We are a consumer brand that sells gadgets online and in toy shops, and we want a foldable mini camera quadcopter for beginners to take on outings.
A contract maker will build it under our name.

1. Volume is 100,000 a year. It is a cheap product, so cost decides whatever flight and safety leave open.
2. Folded, with its rotors on, it fits a case space of 150 x 110 x 65 mm. It folds and opens by hand, and no arm may fold by itself in flight.
3. The flying mass, battery included, is 154 g. That figure goes on the box.
4. It runs on 3.7 V and hovers for at least 10 minutes on a charge.
5. Full lift is at least 1.4 times its weight, for light wind.
6. The pilot tilts the nose camera from level to straight down in flight. A second camera always looks down.
7. Pictures go to our phone app over 5 GHz Wi-Fi. Control comes from our existing 2.4 GHz handset.
8. The battery changes without tools. It charges outside the craft from our 5 V micro-USB lead in 2.5 hours or less.
9. It is for dry weather. Beginners will crash it, so blades must be replaceable with a small screwdriver, and a blocked rotor must not burn out its motor or wiring.
10. On a flat floor no lens touches the ground.
11. The maker is a plastics moulder with an electronics line and hand assembly benches. It has no paint shop, and wants moving side cores in its moulds only where nothing else works.

**Design reasoning**

**What the craft has to lift**

My mass estimate is 41 g for the shells, 48 g for four arms with motors, 16 g for four rotors, 12 g for boards and screws, 9 g for the camera unit and 32 g for the pack: 158 g. That is over the 154 g asked. A 1,600 mAh cell would bring it to 168 g, and I size the drives for that figure, as a reserve. Hover then takes 0.168 x 9.81 / 4 = 0.41 N from each rotor. The structure is sized for 0.7 N at each hub, on a fresh cell.

**Folding four arms into the case**

The arms are 87.5 mm long in front and 89.5 mm behind, from hinge to rotor, and the pods are 28 mm across. End to end along one flank, two arms would need about 217 mm. Side by side in one plane, they would add at least a beam's width of 11 mm on each flank and bring the folded width to 120 mm or more. Both miss the case.

So the arms lie on two levels. The front ones have their undersides 35.5 mm above the ground, the rear ones 9.9 mm, and they fold past each other. Folded, the rear rotor axes lie 26.8 mm from the centre line and the parked blades reach about 22 mm further, which gives 98 mm of width. The rear arms must fold first, because the front legs sweep through the place where the open rear arms stand.

**Large slow rotors, small fast motors**

For equal thrust, the ideal hover power falls in proportion to rotor diameter. A 100 mm rotor would need 1.54 times the power of the 154 mm one chosen.

The cheap motor is a brushed coreless can, 8.5 x 20 mm, that runs at 46,000 rpm unloaded on 3.7 V. It gives about 0.77 mN m per ampere. I estimate 4.2 mN m at the rotor in hover. Driven directly, that would take 5.5 A and lose 15 W in the winding's 0.5 ohm. A 6 to 1 reduction brings the estimate to 1.1 A in hover and 1.8 A at full thrust.

A motor standing in the pod would need 22 mm with its walls, and the rotor head adds about 8 mm. With the rear arms 9.9 mm above the ground, two such levels would reach 70 mm, and the case allows 65 mm. The motor therefore lies in the arm, which is 12 mm deep there. Its 9-tooth PA6 pinion drives a 54-tooth acetal crown wheel of module 0.3. The wheel sits above the pinion, so thrust and tooth force both push the shaft's collar against the upper bush, and that face sets the mesh. Two sintered bronze bushes carry the 1.98 mm shaft.

**Hinges that stay open**

Separate steel pins would add four pieces and their fitting. Instead, each pivot is a post of the lower body and a pin of the top shell, drawn together by a 1.7 x 12 screw. Ribs above and below the arm's root leave it 0.06 mm of float.

A moulded tongue clicks 0.6 mm deep into a notch at each end of the swing. I estimate that it holds 0.05 N m, against 0.018 N m from a drive at its current limit. Passing between notches bends the tongue by 0.75 mm. Over 10 mm of length and 1.6 mm of thickness, the strain is at most 3 x 1.6 x 0.75 / (2 x 10²) = 1.8%. That is high for ABS and needs a folding test.

**Blades for beginners**

Eight PP blades swing freely on 3 mm posts of the hubs. Spin opens them, and in a knock they can fold back. Two screws release a hub's cap for a change of blades. Front left and rear right turn clockwise, the others anticlockwise, so that their torques cancel.

**Two cameras**

A 2 g servo tilts the nose camera through a 14-tooth pinion and a sector of a 26-tooth wheel. The 90 degrees of tilt take 90 x 26 / 14 = 167 degrees of the servo's 180. Its 12 mN m becomes 22 mN m at the head before gear losses. Even the whole 9 g camera unit held 10 mm off the axis would need only 0.9 mN m. Looking down, the nose window is 9.8 mm above the floor. The second camera sits in the belly cover, inside a hood that ends 1.2 mm above the floor. Front legs and body feet carry the craft.

**A battery that slides out of the tail**

A hatch below would take the room of the downward camera and the video board, so the pack slides into a tunnel 28.4 mm wide and 17.4 mm high. A sprung tongue in its base holds it, at an estimated 6 N. Ramps of 16 to 20 degrees lead its nose in.

The cell is 1,100 mAh. At 158 g, hover takes about 4 x 1.1 x 158 / 168 = 4.1 A, and the electronics about 0.6 A: 4.7 A in all. With 80% of the charge used, that gives 1.1 x 0.8 x 60 / 4.7 = 11 minutes, with almost no margin. A 1,600 mAh cell would give 15 minutes, but weigh about 10 g more and miss the mass by 14 g. Even with the smaller cell, the 154 g needs another 4 g out of the shells, whose thinner walls have to be worked out and crash-tested. The pack carries its own charge board with a 1 A charger, a cell guard and the micro-USB socket.

**Moulding and materials**

At 100,000 a year, moulds pay for themselves on every plastic piece. Shells and arms are ABS, coloured in the plastic. Body walls are 1.25 mm and arm walls 1.0 mm. In the lower body the deck ends at x = 26 mm and the tunnel's floor starts at 27 mm. They never overlap in plan, so the mould needs no side core there. The hub does need two, for its cross screw, and each half of the camera bracket needs one, for the screw that holds it to the deck. The rotor shaft is cold headed, hardened and ground by an outside supplier.

**Boards and leads**

The flight board, 64 x 27 mm, lies over the tunnel with the processor, motion sensor, 2.4 GHz radio and motor switches. A bought 5 GHz video board in the belly serves both cameras, over five cooling slots. Motor leads run inside the arms and rise through a slot in each root. A slit opens the slot to the side, so they go in with their plugs already on. A stalled motor would draw 3.7 / 0.5 = 7.4 A. The processor limits each motor to 4.6 A and all four to 9 A, and stops them when one stays above 3 A for 0.3 s. Motor plugs are rated at 9 A.

**Assembly and service**

Arms, camera, boards and pack are built as units. The lower body takes the camera from below, then the flight board, arms, plugs, lamp board and nose trim from above. The top shell closes on six screws from below, the belly cover on four. There are 44 screws in all. Four screws open the belly for the video board. A motor change means opening the body to reach its plug.

**Check against the brief**

1. Volume: suited to moulding. Cost: not costed.
2. Folded size: met, about 134 x 98 x 57 mm with the rotors turned along the arms, against 150 x 110 x 65 mm. Folding by hand: met, as 0.05 / 0.0875 = 0.6 N at a pod frees its detent. Arms staying open: to be tested.
3. Mass: missed, about 158 g against 154 g.
4. Voltage: met. Hover time: 11 minutes calculated, to be tested.
5. Lift: 4 x 0.66 N against 1.55 N is 1.7 times the weight, calculated, to be tested.
6. Camera views: met, with 0 to 90 degrees of tilt.
7. Radio links: provided, but pairing with the app and handset is to be tested.
8. Pack change without tools: met. Charging: about 1.4 hours at 1 A, to be tested.
9. Blade change: met, two screws. Blocked rotor: not shown. At low throttle it can draw just under 2 A, where no stop acts, and the heat of up to 2² x 0.5 = 2 W in the winding has to be worked out and tested. Crashes: to be tested.
10. Lens clearance: met on a flat floor, where the lowest lens stands 1.95 mm up and its hood 1.2 mm. Rough ground can touch the hood.
11. Maker's limits: met. No paint is used, and side cores are kept to the hub and the camera bracket, whose screw holes lie across the mould's opening.

Weak spots I accept:

- Hinge float lets a rotor move by an estimated 1.2 mm.
- The crown gear's contact ratio is only about 1.3.
- Motor brushes wear.

Two I don't accept. A folded rear hub clears the chin by only 0.4 mm, so with that float the two can touch: before release, the chin must rise or the rotor head sit lower by at least 1.2 - 0.4 = 0.8 mm. And the cell guard trips near 17 A, but at worst this may fall close to 12 A, so it must be checked against its data sheet. A trip in flight would stop all four rotors and drop the craft. The flight board therefore holds the motors to 9 A in all, which still covers full thrust: 4 x 1.8 = 7.2 A, or 7.2 x 0.7 / 0.66 = 7.6 A on a fresh cell. Four blocked motors then draw only 9 / 4 = 2.25 A each and never reach the 3 A stop, so it also stops them when one draws over 2 A for 0.3 s on less than half the cell's voltage, which a freely turning rotor never does for so long.

**Four grams too many, and a guard that could cut the rotors**

The model that follows still has the heavier shells, and the guard's lowest trip is still to be checked against the 9 A of the motors and 0.6 A of the electronics. Both matters hold up release: the first because the box would state a false mass, the second because the craft could fall on someone. So do the folded rear hub's clearance, still 0.4 mm in the model, and the heat of a blocked motor, still to be worked out and tested.

design.py (build123d, millimetres) builds the pieces and their assembly, and ends with product, the parts list, where each made piece names the folder of its shop programs. Its other words: bodies: what moves as one, the first standing still; joins: how the copies of a body hold; joints: a tree, each at 0 in the pose drawn; holds_by: the pair that keeps a setting, or hand, or load; stops: copies that meet at the end of a range; couples: gears, screws, belts and cables; followers: pushed along until they touch; cables: drawn only; order: each copy with the way it comes from, and how far; show: about six seconds of the product at work; comes_out: pulls right out; limbs: a latch, tab or flap that bends as part of its piece; yearly: how many are made in a year; spec: the ratings, loads, sizes and flows of such a product; turn: leaves its place by turning; drives: what moves each axis; tools: tool points with their payload; balances: it walks, flies, swims or balances. Part 1 of 3:

FILE: design.py
"""Folding camera quadcopter, about 158 g against the 154 g asked: four folding arms with geared coreless drives, a tilting nose camera and a slide-in pack."""

import functools
import math

from build123d import *

# The nose points to -x, the left side is -y, and the feet stand on z = 0.

WALL = 1.25  # body shells
THIN = 1.0  # arms and pack
CASE = 1.1  # camera and bracket
RIB = 1.0
DRAFT = 0.6  # degrees, on ribs, bosses and bores
TAPER = math.tan(math.radians(DRAFT))

# Thread-forming screws: diameter, pilot hole, clearance hole, head pocket, boss
BIG, BIG_PILOT, BIG_CLEAR, BIG_POCKET, BIG_BOSS = 1.7, 1.35, 1.95, 3.7, 3.6
SMALL, SMALL_PILOT, SMALL_CLEAR, SMALL_POCKET, SMALL_BOSS = 1.4, 1.1, 1.6, 3.1, 3.0

# Body levels
BELLY_Z = 4.7  # underside of the belly cover
HULL_Z = 8.4  # lower edge of the hull
FLOOR_Z = 13.1  # the pack slides on this
LOW_SEAM = 18.8
LUG_BOTTOM, LUG_TOP = 7.5, 24.2
TUNNEL_TOP, MOUTH_TOP = 30.5, 31.2
CHIN_Z = 32.0  # underside of the chin and the deck
DECK_Z = CHIN_Z + WALL
LEDGE_Z = 34.0
SHELF_Z = 35.1  # rim under the front arms
NOSE_Z, SEAM_Z = 38.3, 39.8  # the shells' seam round the nose, and at the waist
SHOULDER_Z = 44.2  # rim over the front arms

# Body in plan: corners (x, y, radius) of the right half, from the tail forward, at the height of the seam
NOSE_X, TAIL_X = -60.0, 70.0
WAIST = 17.6
SHOULDER = 29.6
TAIL_HALF = 10.8
LEAN = math.tan(math.radians(2.3))  # the top shell's sides
NOSE_PLAN = [(-15.0, SHOULDER, 3.2), (-38.0, SHOULDER, 45), (-55.5, 25.2, 9), (NOSE_X, 8.0, 40)]
SHELL_PLAN = [(51.5, TAIL_HALF, 12), (45.8, WAIST, 2.6), (-1.0, WAIST, 22), *NOSE_PLAN]
CHIN_PLAN = [(6.0, 14.5, 3), *NOSE_PLAN]
EDGE_R = 2.2
# The crown: height on the centre line, fall to the sides, and the two brows over the eyes
CROWN = [(-64, 41.0), (-60, 43.7), (-52, 47.2), (-42, 50.7), (-30, 53.8), (-18, 55.9), (-7, 56.7), (10, 56.9), (30, 56.6), (45, 55.9), (56, 55.1), (62, 54.2), (68, 51.6), (80, 43.0)]
CROWN_FALL = [(-64, 0.2), (-50, 0.42), (-35, 0.47), (-15, 0.45), (80, 0.45)]
CROWN_BEND = 12
CROWN_RIBS, CROWN_RIB_Z = (12, 36), 52.5
BROW = [(-64, 42.0), (-58, 45.6), (-50, 48.2), (-40, 49.7), (-28, 50.3), (-15, 50.0), (0, 47.0), (20, 40.0), (80, 30.0)]
BROW_Y = 18.5
BROW_FALL = (0.065, 0.028)  # inward, outward
NOTCH_X = -38.0  # front edge of the front arms' bays
SEAM = [(-80, NOSE_Z, 0), (NOTCH_X, NOSE_Z, 0), (NOTCH_X, SHOULDER_Z, 2), (-4, SHOULDER_Z, 4), (2, SEAM_Z, 6), (24.5, SEAM_Z, 9), (33.2, LOW_SEAM, 7), (90, LOW_SEAM, 0)]

# Hull
HULL_X = -23.0
HULL_LEAN = 0.02
HULL_PLAN = [(TAIL_X, WAIST, 0), (-7.5, WAIST, 18), (HULL_X, 12.6, 3)]
HULL_FLARE = [(19, SEAM_Z), (24, 37.5), (28, 31.0), (31, 24.0), (37, LOW_SEAM), (TAIL_X, LOW_SEAM)]  # (x, height at which it meets the top shell's side)
TUNNEL_HALF = 14.2
DECK_END, FLOOR_START, FLOOR_END = 26.0, 27.0, 65.3  # the deck and the floor don't overlap, so the mould needs no slide
TUNNEL_INSET = (1.75, 2.07)  # of its walls, below and at the deck
RAIL_Y, STOP_Y, STOP_Z, STOP_BACK = 12.0, (-7.5, -1), 26.0, 5.0  # the pack's rails and its stop
SHELF_RIB_Y, SHELF_RIB_END, SHELF_SOLID = 20.6, -6.2, -4.0
SIDE_X = -17.5  # the hull's sides stand above the deck from here back
GUIDE_RIBS, GUIDE_FROM = ((-2.0, 13.8), (17.0, 14.0)), 37.0  # ribs (x, face under the deck) and walls that guide the pack; the last rib centres it on the blades
LEAD_IN, LEAD_IN_L = 1.45, 4.0  # ramps of 20 degrees on all that the pack's nose meets
TAB_X = (9.0, 19.0)  # tabs that locate the top shell
FINGER_X, FINGER_HALF = 59.0, 9.5  # the notch in the tunnel's floor
LUG_PLAN = [(68.0, 15.8, 0), (67.6, 34.4, 11.5), (48.0, 34.4, 6), (43.3, 15.8, 0)]
LUG_BLEND, LUG_EAR = 1.1, (1.2, 1.8)  # the cove between lug and hull; width and depth of the ear in its window's corner
REAR_FOOT, FRONT_FOOT = (50.0, 20.7), (-6.0, 10.7)
NOSE_SCREW = (-47.5, 19.3)
BELLY_SEAT = 6.2
BELLY_SCREWS = [(-17.0, 8.4), (32.0, 8.4)]
BELLY_END, BELLY_TABS = 37.0, (3, 22)
BELLY_VENT_X, BELLY_VENTS, BELLY_VENT_PITCH, BELLY_VENT = 19.5, 5, 3.2, (8, 1.2)
HOOD_D, HOOD_Z = 10.0, 1.2  # round the downward lens

# Tail cap
CAP_SEAM = ((57.3, 55.0), (68.0, LEDGE_Z))
CAP_REAR = ((66.0, 53.0), (73.6, 30.6))
CAP_WALL, CAP_BOW, CAP_GAP = 1.2, 1.5, 0.08
CAP_RIBS, CAP_RIB_PITCH = 12, 1.35
CAP_SCREW, CAP_SEAT = (61.3, 4.6), 47.0
CAP_TAB = (57.0, 64.0, 7.6)  # from, to, half width

# Nose trim
EYE_Y, EYE_HALF, EYE_HIGH = 17.3, 6.3, 3.9
BRIDGE_HIGH, LAMP_LENS_D = 1.7, 3.0
TRIM_BACK = WALL + 1.5  # its back, from the outside of the shells
TRIM_STOP_X = -56.6  # the lamp board's front ribs reach its back, and keep it from being pushed in

# Power button
BUTTON_X, BUTTON_D, BUTTON_TOP = -7.5, 9.0, 56.5
BUTTON_FLANGE, BUTTON_FLANGE_D, STEM_D, STEM_GRIP = (52.8, 53.8), 11.2, 5.4, 2.5
BUTTON_GAP, BUTTON_LIFT = 0.4, 0.6  # round the button, and over its flange: the shell never bears on the switch
SWITCH_POST = (BUTTON_X, -1.2)  # backs the board under the switch

# Boards
BOARD_X, BOARD_HALF, BOARD_Z, BOARD_T = (-31.0, 33.0), 13.5, 36.2, 1.0
BOARD_SCREWS = [(-28.0, 10.4), (22.0, 10.4)]

# Arm hinges
FRONT_HINGE, REAR_HINGE = (-27.5, 24.0), (56.0, 26.8)
FRONT_Z, REAR_Z = 35.5, 9.9  # undersides of the arms
FRONT_FOLD, REAR_FOLD = 120, 121
FRONT_OPEN = 118  # heading of the open right front arm
ROOT_R, ROOT_H = 5.8, 8.4
POST_D, POST_PLAY, POST_PAD_D, POST_SPLIT = 4.2, 0.12, 6.8, 5.0  # each pivot is a post of the lower body and a pin of the top shell, screwed together
ROOT_FLOAT, PAD_RIB_R, PAD_RIB_ANGLES = 0.03, 5.3, (60, 120, 180)  # ribs above and below the root's rim keep it from rocking
HINGE_SEAT = 1.4  # depth of the hinge screw's pocket
TONGUE_L, TONGUE_T, TONGUE_H, TONGUE_GAP = 10.0, 1.6, 8.0, 0.35  # the detent holds about 0.05 N m, against a drive's peak of 0.018
TONGUE_BRACES, BRACE_Y = (0.6, 5.6), BOARD_HALF + 0.4  # ribs behind a front tongue's root
BUMP_IN, BUMP_TIP, BUMP_H, BUMP_PRELOAD = 0.6, 1.3, 4.2, 0.15  # the bump is drawn that far into its notch, as moulded
BUMP_FLANKS = (33, 53)  # toward the tongue's tip, where the load pulls the bump in, and toward its root, where it lifts it
LEAD_SLIT = 1.0  # a motor's leads are laid in through it with their plug on, and the bump bridges it

# Arms: x runs from the hinge to the rotor, z from the underside
REAR_L = 89.5
FRONT_L = 87.5
ARM_H, ARM_HALF = 12.0, 5.6
ARM_ROOT_HALF = 5.2
BEVEL_H, BEVEL_W = 3.0, 1.8
FRONT_RISE, REAR_RISE = (22, 43), (8, 27)  # where the back climbs to its full height
ELBOW_OFF, ELBOW_ANGLE = 4.6, 10  # a front arm leaves its root at an angle and runs on beside it
FLARE_FROM, FLARE_TO, FLARE = 24.0, 8.5, 4.6  # the arm widens into the pod
POD = [(14.0, 0), (13.0, 6.3), (11.2, 12.6)]
POD_TOP, WELL_R, WELL_Z = 13.9, 3.5, 12.6
POD_RING = (10.2, 13.1, 0.3)  # the groove round its dome: radius, height of the cutter's middle, its radius
COVER_PLAY, POD_PLAY = 0.12, 0.03  # the pod's skirt centres the cover, and with it the lower bush
SLOTS, SLOT_R, SLOT_L, SLOT_W, SLOT_START = 9, 7.3, 3.9, 1.4, 28
VENT_AT, VENT_PITCH, VENT_ROWS, VENT_L, VENT_W = 23.8, 5.5, 3.6, 3.4, 1.5
CUP_R, CUP_DEEP = 6.3, 3.7
ARM_RIBS, ARM_RIB_Z = (22, 45), 6.4
POD_SCREW_R, ARM_SCREW_X, SCREW_SEAT, PAD_TOP = 11.4, 34.0, 1.2, 2.1
COVER_FROM, LEG_CORE = 7.2, 19.0
COVER_SEAT_X, COVER_SEAT_R, COVER_SEAT_ANGLE, LEG_TIE_Y = 11.0, 10.0, 22, 2.2  # ribs that back the cover and its leg
LEG_TOP, LEG_FOOT = (7.6, 12.6, 4.2), (9.0, 12.2, 2.5)  # from, to (beyond the rotor axis), half width

# Drive
MODULE, PINION_TEETH, CROWN_TEETH, PINION_SHIFT = 0.3, 9, 54, 0.3
CROWN_R = MODULE * CROWN_TEETH / 2
CROWN_FACE = (7.65, 8.55)
PINION_THINNING, BACKLASH, PINION_TIP = 0.03, 0.09, 0.9  # contact ratio 1.3
PINION_TIGHT = 0.05  # the most that the motor's maker allows
MOTOR_Z, MOTOR_FROM = 6.0, 11.2  # its axis, and its front face from the rotor axis
MOTOR_D, MOTOR_L, MOTOR_SHAFT, MOTOR_E, MOTOR_NOSE = 8.5, 20, 1.0, 5, 3.0
SADDLES = (14.5, 26.5)  # from the rotor axis
PINION_L, PINION_FROM = 3.2, 7.1
SHAFT_D, SHAFT_Z, SHAFT_CHAMFER = 1.98, (-2.0, 19.0), 0.2
KNURL_D, KNURL_FROM, COLLAR_D, COLLAR_T = 2.1, 1.4, 3.2, 0.5  # the wheel is pressed over the knurl, up to the collar
SHAFT_FLAT, FLAT_FROM = 0.65, 15.5  # the flat clocks the hub and its shoulder seats it, so that the cross holes line up
BUSH_BORE, BUSH_D, BUSH_L, BUSH_FLANGE, BUSH_T = 2.0, 4.0, 2.5, 5.0, 0.5
BUSH_Z = (1.0, 9.1)  # faces of the two flanges
END_PLAY = (0.23, 0.02)  # under the wheel and over the collar. The wheel lies above the pinion, so thrust and tooth force both hold the collar on the upper flange, which sets the mesh
MOTOR_PAD = (9.0, 5.0, 1.0)  # foam, squeezed by a quarter: it presses the can into the arm's saddles

# Rotor
ROTOR_D = 154
PIVOT_R, PIVOT_D = 7.5, 3.0
HUB_L, HUB_W = 22.6, 7.4
HUB_Z = (13.1, 15.1, 16.3, 19.5, 21.7)  # stem, base, its top, cap, its top
CROSS_Z, CROSS_D = 17.4, 1.25  # the cross screw
# Blade sections: from the pivot, leading edge, trailing edge, their heights over the eye's middle, thickness
BLADE = [(2.0, 2.3, -2.3, 0.3, -0.3, 2.0), (6.5, 3.0, -5.5, 1.2, -1.2, 1.6), (11.0, 4.0, -11.5, 2.0, -2.6, 1.3), (16.5, 4.6, -14.0, 2.4, -3.0, 1.15), (26.0, 4.7, -13.0, 2.6, -2.2, 1.05),
         (40.0, 4.3, -10.2, 2.7, -0.7, 0.95), (55.0, 3.6, -7.0, 2.7, 0.7, 0.85), (ROTOR_D / 2 - PIVOT_R, 2.8, -4.0, 2.6, 1.7, 0.8)]
EYE_D = 6.6
HUB_PARKED, BLADES_PARKED = 78, (8, 3)  # a parked rotor: its hub's angle to the arm, and the inner and the outer blade's
REAR_TURN = 125
BLADE_SWING = (-102, 115.5)  # from open, until the trailing or the leading edge meets the hub

# Camera
TILT_X, TILT_Z = -46.5, 19.3
HEAD_FRONT, HEAD_R, HEAD_HALF = 9.5, 7.2, 11.2
WINDOW_W, WINDOW_H = 18.6, 10.4
TRUNNION_D, TRUNNION_PLAY = 5.0, 0.1
TILT, TILT_OVER = 90, 3  # the stops lie this far past both ends of the tilt
STOP_PIN_D, STOP_PIN_R, STOP_PIN_AT, STOP_DEEP = 1.5, 4.5, 200, 0.9  # a pin on each side of the head runs in an arc of its cheek
HEAD_SCREW, HEAD_PIN = (0.8, 4.4), (-0.5, -4.4)
HEAD_SLOT, HEAD_SLOT_Y = (-68, 40), (2.4, 4.0)  # the head turns past its lead, which runs from the axis through this slot, clear of the gears
LENS_D, LENS_L, SENSOR_W, SENSOR_T = 6.5, 4.0, 8.5, 2.6
CHEEK_IN, CHEEK_RING, CHEEK_CAP, CHEEK_CAP_D = 11.45, 13.2, 15.3, 10.5
NECK_HALF, NECK_X, NECK_BOTTOM = 12.6, -37.9, 13.2
TILT_MODULE, SECTOR_TEETH, SERVO_TEETH, SERVO_TIP, TILT_BACKLASH = 0.6, 26, 14, 0.85, 0.02  # contact ratio 1.4
SERVO_X = TILT_X + TILT_MODULE * (SECTOR_TEETH + SERVO_TEETH) / 2
SERVO_L, SERVO_W, SERVO_H, SERVO_AXIS, SERVO_TOP = 13.2, 6.2, 13.4, 3.1, -2.0
SPLINE_D, SPLINE_FLAT, GEAR_Y = 2.8, 1.0, (-5.5, -2.6)
NECK_SCREW, NECK_TIE = (-35.0, 9.6), (-28.0, 27.6)
DOWN_X = -14.0  # the downward camera

# Pack: x runs from its nose
PACK_X, PACK_OUT = -7.5, 96.0
PACK_L, PACK_HALF, PACK_BOW = 77.8, 13.8, 4.8  # the bow is the corner that its round end lies in
PACK_Z = (FLOOR_Z + 0.1, TUNNEL_TOP - 0.35)  # its case is parted all round at LOW_SEAM
PACK_END_R, GRIP_LEAN = 37, 0.12
GRIP_L, GRIP_Z, GRIP_RIBS, GRIP_PITCH = 4.6, 9.2, 15, 1.4
LABEL = (20.0, 67.5, 9.5)
CELL = (60.0, 24.0, 7.5)
CELL_X, PACK_TAB_X = 15.0, 6
BED_H, BED_Y, BED_RIBS = 1.6, 10.0, (18, 30, 42.5, 58.5, 71)  # the cell's pad lies on a frame of ribs that shuts the catch in, clear of its travel
CELL_PAD, CELL_STOP_HALF = (56.0, 22.0, 1.0), 9.0
THERMISTOR, THERMISTOR_AT = (8.0, 3.6, 0.5), (26.0, 7.3)  # it lies on the cell
THERMISTOR_LEADS, THERMISTOR_HOLE = [(12.3, 6.4), (12.3, 8.2)], 0.6  # on the charge board
CHARGER_X, CHARGER_HALF, CHARGER_Z, CHARGER_T, CHARGER_RIB_Y = (1.2, 13.6), 12.4, 24.2, 0.8, 10.9  # the charge board
CHARGER_TOP = CHARGER_Z + CHARGER_T
CELL_LEADS, LEAD_HOLE = [(9.4, 8.4), (9.4, -4.7)], 1.4  # plus and minus on the charge board
SOCKET_PIN_X, CHARGER_CLIP_X, SOCKET_MOUTH = 3.4, 2.9, 1.5
SOCKET_L, SOCKET_Y, USB_AT = 5.6, (0.5, 10.5), (6.0, -7.0)
USB_LIP, USB_GAP = (3.0, 8.0), 0.25  # the micro-USB socket's flared mouth, and the room round it
CONTACT_Y, CONTACT_Z = (2.5, 8.5), 27.6
BLADE_Y = [CONTACT_Y[0] + 2 * k for k in range(4)]  # two blades for each pole
BLADE_X, BLADE_W, BLADE_T = -12.6, 2.4, 0.5  # the header's pins and its blades
HEADER, HEADER_NOSE, HEADER_PLAY = (3.4, 10.4), 7.4, 0.06  # the header's housing, its narrower nose, and its play in the deck
CATCH, CATCH_DEEP = (44.0, 56.0, 8.0), 0.9  # root, tip, half width; its bump
HOLD_DOWN_X, HOLD_DOWN_Z = (52.0, 64.5), PACK_Z[1] + 0.2  # rails that keep the pack down on its catch

# Lamps, leads and sockets
LAMP_X, LAMP_HALF, LAMP_HIGH, LAMP_T = -51.2, 19.0, 9.5, 0.8
TAIL_LAMP = (-3.0, 3.2, 8.0)  # from and to along the body, half width
LAMP_RIBS = (8, 12)  # before and behind the head lamp board
LAMP_LEADS, TAIL_LEADS = (2.6, 1.4), (-1.7, 1.0)  # solder pads, from each board's origin
NECK_HOLE, BELLY_HOLE = (-34.0, 0.0), (-12.0, -11.0)  # ways for leads through the deck
NECK_WAY, BELLY_WAY = (4.6, 8.8), (6.0, 4.2)  # they pass the servo's plug and the small plug of the video board's supply
CAMERA_WAY_Z, CAMERA_WAY = 23.6, 2.0  # the camera's lead is laid through notches in the bracket's back and the hull's front
AERIAL, RADIO_AERIAL_X, VIDEO_AERIAL_X = (6.0, 10.0, 0.3), -43.0, 31.0
BARO_AT, COAX_AT = (7.0, -10.0), (15.8, 10.2)
WIFI = (-4.0, 25.0, 10.0)  # from, to, half width
WIFI_SOCKETS, WIFI_PLUG = (-6.3, 0, 6.3), (4.2, 1.4)  # for the supply, the downward and the front camera
# Sockets on the flight board: place, turn, number of pins
SOCKETS = {"front left": ((-21.3, -10.2), 0, 2), "front right": ((-21.3, 10.2), 0, 2), "rear left": ((28.7, -10.2), 180, 2), "rear right": ((28.7, 10.2), 180, 2),
           "servo": ((-27.6, 0.0), 90, 3), "head lamp": ((-21.6, 0.0), 90, 2), "tail lamp": ((29.6, 0.0), 90, 2), "video": ((-3.0, -10.2), 0, 4)}
MOTOR_PLUG, MOTOR_PITCH = (6.2, 3.8), 2.5


# The tactile switch
TACT_SWITCH_W = 6  # body, both ways
TACT_SWITCH_H = 9.5  # height of the button's top over the board
TACT_SWITCH_HB = 3.5  # height of the body over the board
TACT_SWITCH_BUTTON = 3.5  # button diameter
TACT_SWITCH_RIM = 9.5  # height of the button's round part; below H if a square head for a cap stands on it
TACT_SWITCH_SQ = 0.0  # side of the square head, 0 if none
TACT_SWITCH_PX = 8  # terminals apart along x, middle of hole or pad
TACT_SWITCH_PY = 4.5  # terminals apart along y
TACT_SWITCH_LEG = 0.7  # terminal width
TACT_SWITCH_PIN = 0  # terminal length below the board's top, 0 for surface mount
TACT_SWITCH_SPAN = 9  # width over the terminals


# ---------------------------------------------------------------- shapes that several pieces use

def curve(table, x):
    """A smooth curve through the (x, value) pairs of table."""
    k = max(0, min(len(table) - 2, sum(x >= row[0] for row in table) - 1))
    slope = lambda i: (table[min(i + 1, len(table) - 1)][1] - table[max(i - 1, 0)][1]) / (table[min(i + 1, len(table) - 1)][0] - table[max(i - 1, 0)][0])
    (x0, a), (x1, b) = table[k], table[k + 1]
    h, t = x1 - x0, (x - x0) / (x1 - x0)
    return (1 + 2 * t) * (1 - t) ** 2 * a + t * (1 - t) ** 2 * h * slope(k) + t * t * (3 - 2 * t) * b + t * t * (t - 1) * h * slope(k + 1)


def ease(x, start, end):
    t = max(0, min(1, (x - start) / (end - start)))
    return t * t * (3 - 2 * t)


def polar(r, degrees, centre=(0, 0)):
    return centre[0] + r * math.cos(math.radians(degrees)), centre[1] + r * math.sin(math.radians(degrees))


def pair(x, y):
    return [(x, -y), (x, y)]


def both(half):
    """The whole outline from its right half."""
    return [*half, *((x, -y, r) for x, y, r in reversed(half))]


def outline(corners, inset=0.0, z=0.0):
    """A closed outline through corners (x, y, radius), with its sides moved inward by inset."""
    points, count = [Vector(c[0], c[1], z) for c in corners], len(corners)
    hand = math.copysign(1, sum(points[k - 1].cross(points[k]).Z for k in range(count)))
    ends = []
    for k, corner in enumerate(corners):
        a, b = (points[k] - points[k - 1]).normalized(), (points[(k + 1) % count] - points[k]).normalized()
        turn = math.atan2(a.cross(b).Z, a.dot(b))
        tip = points[k] + (Vector(-a.Y, a.X) + Vector(-b.Y, b.X)) * (hand * inset / (1 + a.dot(b)))
        r = max(corner[2] - inset * math.copysign(1, turn * hand), 0.2) if len(corner) > 2 and corner[2] else 0
        reach = r * math.tan(abs(turn) / 2)
        ends.append((tip - a * reach, tip + (b - a).normalized() * (r / math.cos(turn / 2) - r) if r else None, tip + b * reach))
    edges = []
    for k, (start, middle, end) in enumerate(ends):
        if middle is not None:
            edges.append(Edge.make_three_point_arc(start, middle, end))
        edges.append(Edge.make_line(end, ends[(k + 1) % count][0]))
    return Wire(edges)


def prism(corners, z0, z1, inset0=0.0, inset1=None, at=Plane.XY):
    """An outline drawn from z0 to z1; its draft is the difference of the two insets."""
    return Solid.make_loft([at * outline(corners, inset0, z0), at * outline(corners, inset0 if inset1 is None else inset1, z1)], ruled=True)


def drafted(corners, z0, z1, inset=0.0, taper=TAPER, at=Plane.XY):
    """An outline that narrows from z0 toward z1."""
    return prism(corners, z0, z1, inset, inset + taper * abs(z1 - z0), at)


def oblong(x0, x1, y0, y1, r=0):
    return [(x0, y0, r), (x1, y0, r), (x1, y1, r), (x0, y1, r)]


def block(x0, x1, y0, y1, z0, z1, r=0, taper=0.0, at=Plane.XY):
    return drafted(oblong(x0, x1, y0, y1, r), z0, z1, taper=taper, at=at)


def rib(a, b, z0, z1, thick=RIB, at=Plane.XY):
    """A drafted rib from a to b in plan, rooted at z0 and thick at its free edge z1."""
    side = Vector(a[1] - b[1], b[0] - a[0]).normalized() * (thick / 2)
    corners = [(p[0] + s * side.X, p[1] + s * side.Y) for p, s in ((a, -1), (b, -1), (b, 1), (a, 1))]
    return drafted(corners, z1, z0, taper=-TAPER, at=at)


def peg(centre, z0, z1, d, taper=TAPER, at=Plane.XY):
    """A boss or a cored hole: d across at z0, narrowing toward z1."""
    plane, high = Plane(at.from_local_coords((*centre, z0)), x_dir=at.x_dir, z_dir=at.z_dir * math.copysign(1, z1 - z0)), abs(z1 - z0)
    return Solid.make_cone(d / 2, d / 2 - taper * high, high, plane) if taper else Solid.make_cylinder(d / 2, high, plane)


def pilot(centre, z0, z1, d, at=Plane.XY):
    """A screw's pilot hole from z0 to z1, with a lead-in."""
    return [peg(centre, z0, z1, d, TAPER * (abs(z1 - z0) > 5 * d), at), peg(centre, z0, z0 + math.copysign(0.3, z1 - z0), d + 0.5, 1, at)]


def across(corners, half=60.0):
    """A side view (x, z, radius), drawn right across."""
    return prism(corners, -half, half, at=Plane.XZ)


def mirrored(*solids):
    """Solids of the right side, and their images on the left."""
    return [*solids, *(s.mirror(Plane.XZ) for s in solids)]


def gear_outline(module, teeth, shift=0.0, backlash=0.0, tip=1.0, turn=0.0, only=None):
    """A face with involute teeth of 20 degrees, the first one turned from +x; only: the numbers of the teeth that a sector keeps."""
    r = module * teeth / 2
    base, root, top = r * math.cos(math.radians(20)), r - module * (1.25 - shift), r + module * (tip + shift)
    involute = lambda angle: math.tan(angle) - angle
    half = lambda at: math.degrees((math.pi / 2 + 2 * shift * math.tan(math.radians(20)) - backlash / module) / teeth + involute(math.radians(20)) - involute(math.acos(min(base / at, 1))))
    radii = [root, (max(root, base) + top) / 2, top]
    kept, edges = list(only or range(teeth)), []
    for k, following in zip(kept, kept[1:] + [kept[0] + teeth]):
        middle, after = turn + k * 360 / teeth, turn + following * 360 / teeth
        edges += [Edge.make_three_point_arc(*(polar(at, middle - half(at)) for at in radii)), Edge.make_line(polar(top, middle - half(top)), polar(top, middle + half(top))),
                  Edge.make_three_point_arc(*(polar(at, middle + half(at)) for at in radii[::-1])),
                  Edge.make_three_point_arc(polar(root, middle + half(root)), polar(root, (middle + after) / 2), polar(root, after - half(root)))]
    return Face(Wire(edges))


# ---------------------------------------------------------------- the body's skin

def crown_height(x, y):
    dome = curve(CROWN, x) - curve(CROWN_FALL, x) * (math.hypot(y, CROWN_BEND) - CROWN_BEND)
    off = abs(y) - BROW_Y
    brow = curve(BROW, x) - BROW_FALL[off > 0] * off ** 2
    return max(dome, brow) + max(0, 1.2 - abs(dome - brow)) ** 2 / 4.8  # blended in the valley between them


@functools.cache
def under_crown(inset):
    """All that lies inset or more under the crown."""
    def point(x, y):
        slope = math.hypot(crown_height(x + 2, y) - crown_height(x - 2, y), crown_height(x, y + 2) - crown_height(x, y - 2)) / 4
        return Vector(x, y, crown_height(x, y) - inset * math.hypot(1, slope))
    net = [[point(x, y) for y in range(-32, 33, 2)] for x in range(-63, 80, 3)]
    return Solid.extrude(Face.make_surface_from_array_of_points(net, tol=0.02, min_deg=3, max_deg=3), (0, 0, -70))


def leaning(corners, z0, z1, inset=0.0):
    """An outline with the lean of the top shell's sides."""
    return prism(corners, z0, z1, inset + LEAN * (z0 - SEAM_Z), inset + LEAN * (z1 - SEAM_Z))


def crowned(sides, inset):
    """Sides that end at the crown, with a rounded edge on the outside."""
    with BuildPart() as form:
        add(sides)
        add(under_crown(inset), mode=Mode.INTERSECT)
        if not inset:
            fillet(max(form.faces(), key=lambda f: f.center().Z).edges(), EDGE_R)
    return form.part


@functools.cache
def canopy(inset=0.0):
    tail = (TAIL_X - 0.7, TAIL_HALF, 0) if inset else (TAIL_X + 6, TAIL_HALF, 3.2)
    return crowned(leaning(both([tail, *SHELL_PLAN]), 16, 62, inset), inset)


def seam_side(rise=0.0):
    """All that lies under the seam between the two shells."""
    return prism([*SEAM, (90, -20, 0), (-80, -20, 0)], -60, 60, -rise, at=Plane.XZ)


def slanted(line, z):
    (x0, z0), (x1, z1) = line
    return x0 + (x1 - x0) * (z - z0) / (z1 - z0)


def before_cap(shift=0.0):
    """All that lies ahead of the tail cap's seam."""
    return across([(-90, 0), (slanted(CAP_SEAM, 0) + shift, 0), (slanted(CAP_SEAM, 70) + shift, 70), (-90, 70)])


@functools.cache
def tail_block(inset=0.0):
    """The two ledges and the walls of the tunnel's mouth."""
    with BuildPart() as form:
        add(leaning(both([(TAIL_X - 0.7, WAIST, 0 if inset else 0.9), (38, WAIST, 0)]), 16, LEDGE_Z - inset, inset))
        if not inset:
            fillet(form.edges().group_by(Axis.Z)[-1].sort_by(Axis.X)[1:], 0.7)
    return form.part


@functools.cache
def lug(way, inset=0.0):
    """The upper (1) or the lower (-1) half of the right rear hinge lug."""
    end = (LUG_TOP if way > 0 else LUG_BOTTOM) - way * inset
    with BuildPart() as form:
        plan = [(x, y - (way > 0 and y < WAIST), r) for x, y, r in LUG_PLAN]  # the upper half reaches deeper into the shell
        add(drafted(plan, LOW_SEAM - way * 2 * bool(inset), end, inset - 0.06 * bool(inset), 0.03))
        fillet([e for e in form.edges().group_by(Axis.Z)[-1 if way > 0 else 0] if e.center().Y > 20], 2.0 - inset)
    return form.part


def blended_lug():
    """The upper half of the right lug, with a cove all round where it leaves the shell's side."""
    with BuildPart() as form:
        add([lug(1), leaning(oblong(40, TAIL_X - 1.1, 12, WAIST - 0.15), LOW_SEAM, LUG_TOP + 3)])
        side = max(form.faces().filter_by(GeomType.BSPLINE) + form.faces().filter_by(GeomType.PLANE), key=lambda f: (f.normal_at().Y > 0.99) * f.center().Z)
        fillet([e for e in side.edges() if 41 < e.center().X < LUG_PLAN[0][0] + 0.1 and LOW_SEAM + 0.1 < e.center().Z < LUG_TOP + 0.1], LUG_BLEND)
        add(leaning(oblong(30, TAIL_X - 1.8, 0, 40), 10, 30), mode=Mode.INTERSECT)  # it runs out in the shell's rounded corner
    return form.part


def lug_cove():
    """The same cove down the back of the lower half."""
    def section(z):
        x = LUG_PLAN[0][0] - 0.06 - 0.03 * (LOW_SEAM - z)
        y = WAIST - 0.12 + slanted(((-hull_inset(HULL_Z), HULL_Z), (LEAN * (SEAM_Z - LOW_SEAM), LOW_SEAM)), z)
        far = LUG_BLEND + 0.1
        return outline([(x - 0.5, y - 0.5), (x + far, y - 0.5), (x + far, y), (x, y, LUG_BLEND), (x - 0.06, y + far), (x - 0.5, y + far)], z=z)
    return Solid.make_loft([section(HULL_Z), section(LOW_SEAM)], ruled=True)


def lug_ear():
    """The ear that fills the corner of the right lug's window, over the open arm's bevel."""
    wide, deep = LUG_EAR
    edge = Plane((*REAR_HINGE, 0), x_dir=(*polar(1, 180 - REAR_FOLD), 0), z_dir=(0, 0, 1))
    ring = lambda z, w, inner: edge * outline([(inner, 0.1 - ARM_ROOT_HALF), (9, 0.1 - ARM_ROOT_HALF), (9, w - ARM_ROOT_HALF), (inner, w - ARM_ROOT_HALF)], z=z)
    return Solid.make_loft([ring(LOW_SEAM, wide, 6.5), ring(LOW_SEAM - deep, 0.6, 6.6)], ruled=True) & lug(-1)


def pivot_pin(hinge, z, top):
    """The upper half of a right pivot, with two ribs that bear on the arm's root; they are short where the leads sweep."""
    ribs = [rib(polar(-3, angle, hinge), polar(PAD_RIB_R - 0.3, angle, hinge), top, z + ROOT_H + ROOT_FLOAT, WALL) for angle in PAD_RIB_ANGLES[:2]]
    return peg(hinge, z + POST_SPLIT, top, POST_D - 2 * TAPER * (2 * ROOT_H - POST_SPLIT), -TAPER) + ribs


def cap_pocket(grow=0.0):
    """The step in the top shell that the tail cap is screwed to."""
    return block(CAP_SEAM[0][0] + 0.3 - grow, 90, -9.1 - 5 * grow, 9.1 + 5 * grow, CAP_SEAT - grow, 62, taper=-TAPER)


def eyes(grow=0.0, bridge=True, taper=0.0):
    """The nose trim's outline, drawn along x; with a taper it narrows toward the front."""
    ends = [(x, grow + taper * (x - NOSE_X - 4)) for x in (-80, -46)]
    with BuildPart() as form:
        for y in (-EYE_Y, EYE_Y):
            add(Solid.make_loft([Wire([Edge.make_ellipse(EYE_HALF + more, EYE_HIGH + more, Plane.YZ.offset(x).shift_origin((x, y, NOSE_Z)))]) for x, more in ends], ruled=True))
        if bridge:
            add(prism(oblong(-EYE_Y, EYE_Y, NOSE_Z - BRIDGE_HIGH, NOSE_Z + BRIDGE_HIGH), ends[0][0], ends[1][0], -ends[0][1], -ends[1][1], Plane.YZ))
    return form.part


def tunnel_mouth(z0, z1):
    return block(FLOOR_END, 95, -TUNNEL_HALF, TUNNEL_HALF, z0, z1, taper=-TAPER)


def make_top_shell():
    with BuildPart() as shell:
        add(canopy())
        add(before_cap(), mode=Mode.INTERSECT)
        add([tail_block(), *mirrored(blended_lug())])
        add(cap_pocket(), mode=Mode.SUBTRACT)
        with BuildPart(mode=Mode.SUBTRACT):  # the room inside, less what hangs from its ceiling
            add(canopy(WALL))
            add(cap_pocket(WALL), mode=Mode.SUBTRACT)
            add([tail_block(WALL), *mirrored(lug(1, WALL))])
            add([peg(at, NOSE_Z, 60, BIG_BOSS, -TAPER) for at in pair(*NOSE_SCREW)], mode=Mode.SUBTRACT)
            add(peg((BUTTON_X, 0), BUTTON_FLANGE[1] + BUTTON_LIFT, 60, BUTTON_D + 2 * (BUTTON_GAP + WALL), 0), mode=Mode.SUBTRACT)  # the button's collar
            add(rib((NOSE_X, 0), (LAMP_X + 2, 0), 60, DECK_Z + LAMP_HIGH + 0.05, WALL), mode=Mode.SUBTRACT)  # holds the lamp board down
            add([rib((x, -20), (x, 20), 60, CROWN_RIB_Z, WALL) for x in CROWN_RIBS], mode=Mode.SUBTRACT)
            (start, end), ceiling = HOLD_DOWN_X, LEDGE_Z - WALL
            ramped = across([(start - 1, HOLD_DOWN_Z - 1), (end - 7, HOLD_DOWN_Z - 1), (end - 5, HOLD_DOWN_Z), (end, ceiling - 1), (end + 1, ceiling + 1), (start - 1, ceiling + 1)])
            add(mirrored(rib((start, RAIL_Y), (end, RAIL_Y), ceiling + 0.1, HOLD_DOWN_Z, WALL) & ramped), mode=Mode.SUBTRACT)
        add(seam_side(), mode=Mode.SUBTRACT)
        add([eyes() - nose_skin(TRIM_BACK + 0.3), tunnel_mouth(MOUTH_TOP, 10)], mode=Mode.SUBTRACT)
        add(peg((BUTTON_X, 0), 53, 60, BUTTON_D + 2 * BUTTON_GAP, 0), mode=Mode.SUBTRACT)
        add(block(*CAP_TAB[:2], -CAP_TAB[2], CAP_TAB[2], CAP_SEAT - WALL, CAP_SEAT))  # the tab under the tail cap's bosses
        add([peg(at, 44, 48, SMALL_CLEAR, 0) for at in pair(*CAP_SCREW)], mode=Mode.SUBTRACT)
        add(mirrored(lug_ear(), pivot_pin(REAR_HINGE, REAR_Z, LUG_TOP - WALL + 0.1), pivot_pin(FRONT_HINGE, FRONT_Z, 52) & under_crown(WALL / 2)))
        for hinge, z, skin in ((FRONT_HINGE, FRONT_Z, crown_height(*FRONT_HINGE)), (REAR_HINGE, REAR_Z, LUG_TOP)):
            add([hole for at in pair(*hinge) for hole in pilot(at, z + POST_SPLIT, skin - WALL - 0.3, BIG_PILOT)], mode=Mode.SUBTRACT)
        add([hole for at in pair(*NOSE_SCREW) for hole in pilot(at, NOSE_Z, crown_height(*at) - WALL - 0.3, BIG_PILOT)], mode=Mode.SUBTRACT)
    return shell.part


@functools.cache
def cap_skin(inset=0.0):
    def plan(z):
        x = slanted(CAP_REAR, z) - inset * 0.06
        return outline([(x + 0.4, 0, 30), (x - CAP_BOW, TAIL_HALF, 3.2), (50, TAIL_HALF, 3.2), (50, -TAIL_HALF, 3.2), (x - CAP_BOW, -TAIL_HALF, 3.2)], inset + LEAN * (z - SEAM_Z), z)
    return crowned(Solid.make_loft([plan(CAP_REAR[1][1] - 2 * bool(inset)), plan(58)], ruled=True), inset)


def round_ledge():
    """The room that the ledges take from the tail cap."""
    return block(40, TAIL_X - 0.1, -20, 20, 20, LEDGE_Z + 0.05)


def make_tail_cap():
    with BuildPart() as cap:
        add(cap_skin())
        with BuildPart(mode=Mode.SUBTRACT):
            add(cap_skin(CAP_WALL))
            add([peg(at, CAP_SEAT, 60, SMALL_BOSS, -TAPER) for at in pair(*CAP_SCREW)], mode=Mode.SUBTRACT)
        add([before_cap(CAP_GAP) & block(40, 80, -20, 20, 20, 60) - block(CAP_SCREW[0] - 2, 70, -7, 7, CAP_SEAT - 1, 54), round_ledge()], mode=Mode.SUBTRACT)
        add([hole for at in pair(*CAP_SCREW) for hole in pilot(at, CAP_SEAT, CAP_SEAT + 5.2, SMALL_PILOT)], mode=Mode.SUBTRACT)
        for k in range(CAP_RIBS):  # flutes, which fade out toward the lower edge
            y = (k - (CAP_RIBS - 1) / 2) * CAP_RIB_PITCH
            top, foot = (Vector(slanted(CAP_REAR, z) - LEAN * (z - SEAM_Z) - 0.07 - min(y * y / 60, abs(y) * 0.176 - 0.47 if abs(y) > 5.2 else 1) + out, y, z) for z, out in ((56, 0.2), (32, 0.42)))
            add(Solid.make_cylinder(0.55, (top - foot).length, Plane(foot, z_dir=top - foot)), mode=Mode.SUBTRACT)
    return cap.part


def nose_skin(inset):
    """The nose, inset from the outside of the shells at their seam."""
    return prism(both([(-20, SHOULDER, 0), *NOSE_PLAN[1:]]), NOSE_Z - 8, NOSE_Z + 8, inset)


def make_nose_trim():
    with BuildPart() as trim:
        add(nose_skin(-0.3) & eyes(-0.1, taper=0.015))
        add(nose_skin(-0.75) & eyes(-0.6, bridge=False))  # the rim of each eye
        add(eyes(-1.7, bridge=False) - nose_skin(-0.15), mode=Mode.SUBTRACT)
        add([nose_skin(-0.7) & peg((y, NOSE_Z), -80, -46, LAMP_LENS_D, 0, Plane.YZ) for y in (-EYE_Y, EYE_Y)])  # the lamps' lenses
        add(nose_skin(WALL + 0.3) & eyes(0.5, taper=0.015) & block(-70, -40, -22, 22, 30, NOSE_Z + BRIDGE_HIGH - 0.3))  # the flange that the shells trap
        add([nose_skin(TRIM_BACK), block(LAMP_X - LAMP_T - 0.8, 0, -30, 30, 30, 50)], mode=Mode.SUBTRACT)
        add(nose_skin(1.1) & eyes(-1.4, bridge=False, taper=0.015), mode=Mode.SUBTRACT)
    return trim.part


def make_power_button():
    foot, top, plunger = BUTTON_FLANGE[0], BUTTON_TOP, BOARD_Z + BOARD_T + TACT_SWITCH_H
    with BuildPart() as button:
        add([peg((0, 0), foot, top, BUTTON_D), peg((0, 0), *BUTTON_FLANGE, BUTTON_FLANGE_D, 0)])
        fillet(button.edges().group_by(Axis.Z)[-1], 0.4)
        add(peg((0, 0), foot, top - 1.2, BUTTON_D - 1.8, 0), mode=Mode.SUBTRACT)
        add(peg((0, 0), top - 1, plunger - STEM_GRIP, STEM_D))  # the stem is pushed onto the switch's plunger, and the flange keeps it there
        add([peg((0, 0), plunger - STEM_GRIP, plunger, TACT_SWITCH_BUTTON - 0.05, 0), peg((0, 0), plunger - STEM_GRIP, plunger - STEM_GRIP + 0.2, TACT_SWITCH_BUTTON + 0.35, 1), peg((0, 0), plunger, top - 1.2, 2.6)], mode=Mode.SUBTRACT)
        with BuildSketch(Plane.XY.offset(top)):  # the power sign, sunk into its face
            Circle(2.6)
            Circle(2.0, mode=Mode.SUBTRACT)
            with Locations((-2.3, 0)):
                Rectangle(2, 2.2, mode=Mode.SUBTRACT)
            with Locations((-1.6, 0)):
                Rectangle(2.6, 0.6)
        extrude(amount=-0.2, mode=Mode.SUBTRACT)
    return button.part


# ---------------------------------------------------------------- lower body and belly

def hull_inset(z):
    return HULL_LEAN * (SEAM_Z - z)


def hull_flare(inset, z0):
    """The hull's rear part, whose sides open out to meet the top shell along the seam."""
    sections = []
    for x, meets in HULL_FLARE:
        low, lean = WAIST - hull_inset(HULL_Z), (LEAN * (SEAM_Z - meets) + hull_inset(HULL_Z)) / (meets - HULL_Z)
        corner = lambda side, z: (x + (0.03 * (z - 15) - inset) * (x == TAIL_X), side * (low + lean * (z - HULL_Z) - inset), z)
        sections.append(Wire.make_polygon([corner(-1, z0), corner(1, z0), corner(1, 45), corner(-1, 45)]))
    return Solid.make_loft(sections, ruled=True)


def straight_sides(inset, x0, z0):
    """The hull's middle part, from x0 back."""
    section = lambda x, slope: Wire.make_polygon([(x + slope * (z - z0), side * (WAIST - inset - hull_inset(z)), z) for side, z in ((-1, z0), (1, z0), (1, 45), (-1, 45))])
    return Solid.make_loft([section(x0, TAPER), section(HULL_FLARE[0][0], 0)], ruled=True)


def over_deck(inset):
    """All that lies over the deck and over the tunnel's floor, inset into them."""
    deck, floor = DECK_Z - WALL + inset, FLOOR_Z - WALL + inset
    line = ((FLOOR_START, FLOOR_Z - WALL), (DECK_END, CHIN_Z))
    return across([(-90, deck), (slanted(line, deck), deck), (slanted(line, floor), floor), (95, floor), (95, 70), (-90, 70)])


@functools.cache
def hull_room(inset):
    with BuildPart() as room:
        add([straight_sides(inset, SIDE_X - 3, HULL_Z), hull_flare(inset, HULL_Z)])
        add(over_deck(inset), mode=Mode.INTERSECT)
    return room.part


@functools.cache
def chin(inset=0.0):
    """The tray under the nose and the shoulders."""
    with BuildPart() as form:
        add(drafted(both(CHIN_PLAN), SEAM_Z + 2 * bool(inset), CHIN_Z + inset, inset - 0.06 * bool(inset), 0.03))
        fillet(form.edges().group_by(Axis.Z)[0], EDGE_R - inset)
    return form.part


def over_shelves(drop=0.0):
    """The bays of the front arms."""
    return across([(NOTCH_X - drop, 50), (NOTCH_X - drop + 0.2, SHELF_Z - drop), (30, SHELF_Z - drop), (30, 50)])


def lug_window(grow=0.0):
    """The opening that the right rear arm swings in; its two sides are the arm's stops."""
    heading, half = 180 - REAR_FOLD, ARM_ROOT_HALF - 0.05
    side = polar(half, heading - 90, REAR_HINGE)
    corners = [(40, REAR_HINGE[1] - half), (REAR_HINGE[0] + half * math.tan(math.radians(heading / 2)), REAR_HINGE[1] - half), polar(16, heading, side), (40, polar(16, heading, side)[1])]
    return drafted(corners, REAR_Z - 0.3 - grow, 22, -0.08 - grow, -TAPER)


def lug_door(grow=0.0):
    """The opening between the right lug and the hull, for the motor's leads."""
    return drafted([(44.8, 15), (66.5, 15), (66.5, 18.6), (45.7, 18.6)], FLOOR_Z - grow, 22, -grow, -TAPER)


def tongue_span(hinge):
    """A detent tongue of the right side, which points forward: its root, its tip and its face toward the arm."""
    return hinge[0] + TONGUE_L, hinge[0] - 2.2, hinge[1] - ROOT_R - TONGUE_GAP


def bump_plan(hinge, reach):
    """The flat-sided bump, or its notch, on the -y side of a hinge; it reaches that far into the root."""
    deep, (x, y) = reach + TONGUE_GAP + 0.1, (hinge[0], hinge[1] - ROOT_R + reach)
    ahead, behind = (BUMP_TIP / 2 + deep / math.tan(math.radians(flank)) for flank in BUMP_FLANKS)
    return [(x - ahead, y - deep), (x + behind, y - deep), (x + BUMP_TIP / 2, y, 0.3), (x - BUMP_TIP / 2, y, 0.3)]


def tongue(hinge, z):
    root, tip, face = tongue_span(hinge)
    sections = [outline(bump_plan(hinge, BUMP_IN + BUMP_PRELOAD - less), z=z + high) for high, less in ((0, 0), (BUMP_H - 0.7, 0.06), (BUMP_H, 0.4))]  # its top leads the arm's root in
    return [block(tip, root + 1, face - TONGUE_T, face, z, z + TONGUE_H, taper=TAPER), Solid.make_loft(sections, ruled=True)]


def tongue_roots():
    """What the right tongues stand on: a braced length of the hull's side in front, a thick part of the lug's wall behind."""
    root, _, face = tongue_span(FRONT_HINGE)
    front = [block(root, root + TONGUE_BRACES[1] + 1, face - TONGUE_T - 0.3, face + 0.15, DECK_Z - 0.1, FRONT_Z + TONGUE_H + 0.1, taper=TAPER),
             *(rib((root + x + 0.2, BRACE_Y + 0.1), (root + x + 0.2, face - 0.5), DECK_Z - 0.1, FRONT_Z + TONGUE_H - 0.5, WALL) for x in TONGUE_BRACES)]
    root, _, face = tongue_span(REAR_HINGE)
    return [*front, block(root, root + 1.3, face - TONGUE_T - 2.5, face + 1.5, LUG_BOTTOM + WALL - 0.1, REAR_Z + TONGUE_H + 0.1, taper=TAPER)]


def tongue_window(hinge, z, floor):
    """The window through which the mould forms a tongue's underside."""
    root, tip, face = tongue_span(hinge)
    return block(tip - 1, root, face - TONGUE_T - 0.9, face + 1.35, floor - WALL - 0.5, z)


TONGUES = [(FRONT_HINGE, FRONT_Z, DECK_Z), (REAR_HINGE, REAR_Z, LUG_BOTTOM + WALL)]


def finger_notch():
    r = (FINGER_HALF ** 2 + (FLOOR_END - FINGER_X) ** 2) / (2 * (FLOOR_END - FINGER_X))
    return peg((FINGER_X + r, 0), 10, 15, 2 * r, 0)


def header_plan(grow=0.0):
    return oblong(BLADE_X - HEADER[0] / 2 - grow, BLADE_X + HEADER[0] / 2 + grow, (sum(CONTACT_Y) - HEADER[1]) / 2 - grow, (sum(CONTACT_Y) + HEADER[1]) / 2 + grow)


def header_window():
    """The deck holds the battery header on all four sides; its nose and blades pass a narrower slot."""
    middle, half = sum(CONTACT_Y) / 2, HEADER_NOSE / 2 + 0.2
    return [prism(header_plan(HEADER_PLAY), CHIN_Z - 0.5, DECK_Z), prism(header_plan(HEADER_PLAY), DECK_Z - 0.3, DECK_Z, 0, -0.3), block(BLADE_X, PACK_X + SOCKET_L, middle - half, middle + half, 30, 35)]


def camera_way():
    """The slot in the hull's front that the camera's lead slides up; a tab of the belly cover shuts its foot."""
    return block(HULL_X - 1, HULL_X + 3.5, -CAMERA_WAY / 2, CAMERA_WAY / 2, CAMERA_WAY_Z + CAMERA_WAY / 2, HULL_Z - 1, taper=-TAPER)

def make_lower_body():
    with BuildPart() as body:
        add(chin())
        add(chin(WALL) & block(-70, SHELF_SOLID, -40, 40, 0, 50), mode=Mode.SUBTRACT)
        add([over_shelves(), eyes(), block(-70, NOTCH_X + 1, -40, 40, NOSE_Z, 50)], mode=Mode.SUBTRACT)
        with BuildPart():  # the hull
            add(prism(both([(HULL_FLARE[0][0], WAIST, 0), *HULL_PLAN[1:]]), HULL_Z, DECK_Z, hull_inset(HULL_Z), hull_inset(DECK_Z)) & block(-40, 10, -30, 30, 0, 40))
            add([straight_sides(0, 5, HULL_Z), straight_sides(0, SIDE_X + 0.4, CHIN_Z + 0.5), hull_flare(0, HULL_Z)])
            add(seam_side(), mode=Mode.INTERSECT)
        add(mirrored(lug(-1), lug_cove()))
        add([hull_room(WALL), *mirrored(lug(-1, WALL), lug_door())], mode=Mode.SUBTRACT)
        add(prism(both([(TAIL_X + 0.4, WAIST, 0), *HULL_PLAN[1:]]), 0, CHIN_Z, *TUNNEL_INSET) - over_deck(0), mode=Mode.SUBTRACT)  # the tunnel, open below
        add([tunnel_mouth(0, 22), finger_notch(), *mirrored(lug_window())], mode=Mode.SUBTRACT)
        # What guides, stops and catches the pack
        end, outer = TAIL_X - 2.0, TUNNEL_HALF + 1.6
        add(mirrored(drafted([(GUIDE_FROM, TUNNEL_HALF), (end - LEAD_IN_L / 3, TUNNEL_HALF), (end, TUNNEL_HALF + LEAD_IN / 3), (end, outer), (GUIDE_FROM, outer)], FLOOR_Z - 0.5, TUNNEL_TOP)))
        end = DECK_END - 0.5
        add(mirrored(prism([(PACK_X, CHIN_Z + 0.1), (PACK_X, TUNNEL_TOP), (end - LEAD_IN_L, TUNNEL_TOP), (end, TUNNEL_TOP + LEAD_IN), (end, CHIN_Z + 0.1)], -RAIL_Y, WALL - RAIL_Y, at=Plane.XZ)))
        add(mirrored(*(drafted([(x - 0.7, y), (x + 0.3, y), (x + 0.3 + LEAD_IN_L, y + LEAD_IN), (x + 0.3 + LEAD_IN_L, 16.7), (x - 0.7, 16.7)], CHIN_Z + 0.1, FLOOR_Z) for x, y in GUIDE_RIBS)))
        add(prism([(FLOOR_END - LEAD_IN_L / 3, FLOOR_Z), (FLOOR_END + LEAD_IN_L / 3, FLOOR_Z - 2 * LEAD_IN / 3), (FLOOR_END + LEAD_IN_L / 3, FLOOR_Z)], -TUNNEL_HALF + 0.05, TUNNEL_HALF - 0.05, at=Plane.XZ), mode=Mode.SUBTRACT)
        add(drafted([(PACK_X, STOP_Y[0]), (PACK_X, STOP_Y[1]), *((PACK_X - back, y + way * inward) for y, way, order in ((STOP_Y[1], -1, 1), (STOP_Y[0], 1, -1))
                                                               for back, inward in ((STOP_BACK, 0), (STOP_BACK, 1.4), (1.4, 1.4))[::order])], CHIN_Z + 0.1, STOP_Z))  # the stop is a channel
        add([block(PACK_X + CATCH[1] - 4.6, PACK_X + CATCH[1] - 0.3, -3, 3, 10, 15), *header_window()], mode=Mode.SUBTRACT)
        add(camera_way(), mode=Mode.SUBTRACT)
        # Hinges
        for hinge, z, floor in TONGUES:
            for at in pair(*hinge):
                pad = z - ROOT_FLOAT
                add([peg(at, floor - 0.1, pad, POST_PAD_D), *(rib(polar(-PAD_RIB_R, angle, at), polar(PAD_RIB_R, angle, at), floor - 0.1, pad, WALL) for angle in PAD_RIB_ANGLES)])
                add([peg(at, pad, z + POST_SPLIT, POST_D), peg(at, pad, pad + 0.25, POST_D + 0.4, 1)])
                add([peg(at, floor - WALL, floor - WALL + HINGE_SEAT, BIG_POCKET, 0), peg(at, z + POST_SPLIT, floor - WALL, BIG_CLEAR + 0.1)], mode=Mode.SUBTRACT)
        add(mirrored(*(tongue_window(*t) for t in TONGUES)), mode=Mode.SUBTRACT)
        add(mirrored(*tongue_roots(), *(solid for hinge, z, _ in TONGUES for solid in tongue(hinge, z))))
        stop = polar(ARM_ROOT_HALF + 0.1 + WALL / 2, FRONT_OPEN + ELBOW_ANGLE + 90, FRONT_HINGE)
        add(mirrored(rib(polar(4.5, FRONT_OPEN + ELBOW_ANGLE, stop), polar(10, FRONT_OPEN + ELBOW_ANGLE, stop), DECK_Z - 0.1, NOSE_Z, WALL)))  # the open front arms' stops
        add(mirrored(block(SIDE_X + 0.15, SIDE_X + 0.15 + WALL, 17, 28.6, DECK_Z - 0.1, SHELF_Z), block(SIDE_X + 0.3, SHELF_RIB_END, SHELF_RIB_Y, SHELF_RIB_Y + WALL, DECK_Z - 0.1, SHELF_Z)))  # ribs of the shelves
        add(mirrored(prism(oblong(REAR_FOOT[0] - 2.8, REAR_FOOT[0] + 2.8, REAR_FOOT[1] - 2.1, REAR_FOOT[1] + 2.1, 1.6), LUG_BOTTOM + 0.1, 0, 0, 1.1)))
        # Fixings
        for at in pair(*NOSE_SCREW):
            add(peg(at, DECK_Z - 0.1, NOSE_Z, BIG_POCKET + 2.7))
            add([peg(at, CHIN_Z, NOSE_Z - WALL, BIG_POCKET + 0.15), peg(at, CHIN_Z, NOSE_Z, BIG_CLEAR, 0)], mode=Mode.SUBTRACT)
        for screw, root in zip(BELLY_SCREWS, (CHIN_Z + 0.1, FLOOR_Z - WALL + 0.1)):
            add([peg(at, BELLY_SEAT + WALL, root, BIG_BOSS, -TAPER) for at in pair(*screw)])
            add([hole for at in pair(*screw) for hole in pilot(at, BELLY_SEAT + WALL, FLOOR_Z - WALL, BIG_PILOT)], mode=Mode.SUBTRACT)
        add([peg(at, DECK_Z, FLOOR_Z + 1, 2.2) for at in pair(*BELLY_SCREWS[0])], mode=Mode.SUBTRACT)
        add([peg(at, DECK_Z - 0.1, BOARD_Z, SMALL_BOSS + 0.3) for screw in BOARD_SCREWS for at in pair(*screw)])
        add([hole for screw in BOARD_SCREWS for at in pair(*screw) for hole in pilot(at, BOARD_Z, CHIN_Z + 0.65, SMALL_PILOT)], mode=Mode.SUBTRACT)
        add([*(peg(at, CHIN_Z, DECK_Z, SMALL_CLEAR, 0) for at in pair(*NECK_SCREW)), *(block(x - long / 2, x + long / 2, y - wide / 2, y + wide / 2, CHIN_Z, DECK_Z, 1.2) for (x, y), (long, wide) in ((NECK_HOLE, NECK_WAY), (BELLY_HOLE, BELLY_WAY)))], mode=Mode.SUBTRACT)
        add(rib((SWITCH_POST[0] - 2, SWITCH_POST[1]), (SWITCH_POST[0] + 2, SWITCH_POST[1]), DECK_Z - 0.1, BOARD_Z - 0.02, WALL))
        add(mirrored(*(solid for x in TAB_X for solid in (rib((x, 14.8), (x, WAIST - WALL - 0.2), DECK_Z - 0.1, SEAM_Z + 1.5, WALL), rib((x, 15.6), (x, WAIST - 0.7), DECK_Z - 0.1, SEAM_Z - 0.6, WALL + 0.05)))))
        face, top, (before, behind) = LAMP_X - LAMP_T, DECK_Z + 4.5, LAMP_RIBS  # staggered ribs make the lamp board's slot
        add(mirrored(rib((TRIM_STOP_X, before), (face - 0.07, before), DECK_Z - 0.1, top, WALL), rib((LAMP_X + 0.07, behind), (LAMP_X + 2.2, behind), DECK_Z - 0.1, top, WALL),
                     rib((face - 0.4, LAMP_HALF + 0.75), (LAMP_X + 1.8, LAMP_HALF + 0.75), DECK_Z - 0.1, DECK_Z + 1.8, WALL)))
    return body.part


@functools.cache
def belly(inset=0.0):
    with BuildPart() as form:
        add(drafted(both([(BELLY_END, WAIST, 3.5), HULL_PLAN[1], (HULL_X, HULL_PLAN[2][1], 3.5)]), HULL_Z + bool(inset), BELLY_Z + inset, hull_inset(HULL_Z) + 0.2 + inset - 0.05 * bool(inset), 0.05))
        fillet(form.edges().group_by(Axis.Z)[0], 1.5 - inset)
    return form.part


def make_belly_cover():
    floor = BELLY_Z + WALL
    with BuildPart() as cover:
        add(belly())
        add(belly(WALL), mode=Mode.SUBTRACT)
        add(peg((DOWN_X, 0), BELLY_Z + 0.1, HOOD_Z, HOOD_D, 0.18))  # the downward lens's hood
        add(peg((DOWN_X, 0), floor, 0, LENS_D + 0.2), mode=Mode.SUBTRACT)
        add(mirrored(prism(oblong(FRONT_FOOT[0] - 3.5, FRONT_FOOT[0] + 3.5, FRONT_FOOT[1] - 1.7, FRONT_FOOT[1] + 1.7, 1.3), BELLY_Z + 0.1, 0, 0, 0.7)))
        # Inside
        end = FLOOR_START - 0.6
        ramp = across([(end - LEAD_IN_L, FLOOR_Z), (end + LEAD_IN_L, FLOOR_Z - 2 * LEAD_IN), (end + LEAD_IN_L, FLOOR_Z + 1), (end - LEAD_IN_L, FLOOR_Z + 1)])
        add(mirrored(rib((PACK_X + 0.5, RAIL_Y), (end, RAIL_Y), floor - 0.1, FLOOR_Z) - ramp))  # rails for the pack
        front = HULL_X + hull_inset(HULL_Z) + 0.3
        add(block(front, front + 1.1, -CAMERA_WAY / 2 - 0.05, CAMERA_WAY / 2 + 0.05, HULL_Z - 0.1, NECK_BOTTOM + 0.5, taper=TAPER))  # shuts the slot for the camera's lead
        add(mirrored(*(rib((x, RAIL_Y), (x, WAIST - TUNNEL_INSET[0] - 0.25), floor - 0.1, HULL_Z + 1.5) for x in BELLY_TABS)))  # these locate it in the hull
        add(block(BELLY_END - 2.0, BELLY_END - 1.0, -14, 14, HULL_Z - 1, FLOOR_Z - WALL - 0.1, taper=TAPER))
        add(block(DOWN_X + SENSOR_W / 2 + 0.1, DOWN_X + SENSOR_W / 2 + 1, -3, 3, floor - 0.1, floor + 1.2))  # clocks the camera
        for at in (at for screw in BELLY_SCREWS for at in pair(*screw)):
            add(peg(at, floor - 0.1, BELLY_SEAT + WALL, BIG_POCKET + 2, 0))
            add([peg(at, BELLY_Z, BELLY_SEAT, BIG_POCKET, 0), peg(at, BELLY_Z, HULL_Z, BIG_CLEAR, 0)], mode=Mode.SUBTRACT)
        with BuildSketch(Plane.XY.offset(BELLY_Z)):  # vents for the video board
            with Locations((BELLY_VENT_X, 0)):
                with GridLocations(0, BELLY_VENT_PITCH, 1, BELLY_VENTS):
                    SlotOverall(*BELLY_VENT)
        extrude(amount=WALL, mode=Mode.SUBTRACT)
    return cover.part


# ---------------------------------------------------------------- arms

def pod_centre(front):
    return (FRONT_L, ELBOW_OFF) if front else (REAR_L, 0.0)


def arm_middle(front, x):
    """The right arm's centre line in plan."""
    if not front:
        return 0.0
    rise = x * math.tan(math.radians(ELBOW_ANGLE))
    return min(rise, ELBOW_OFF) - max(0, 1.2 - abs(rise - ELBOW_OFF)) ** 2 / 4.8
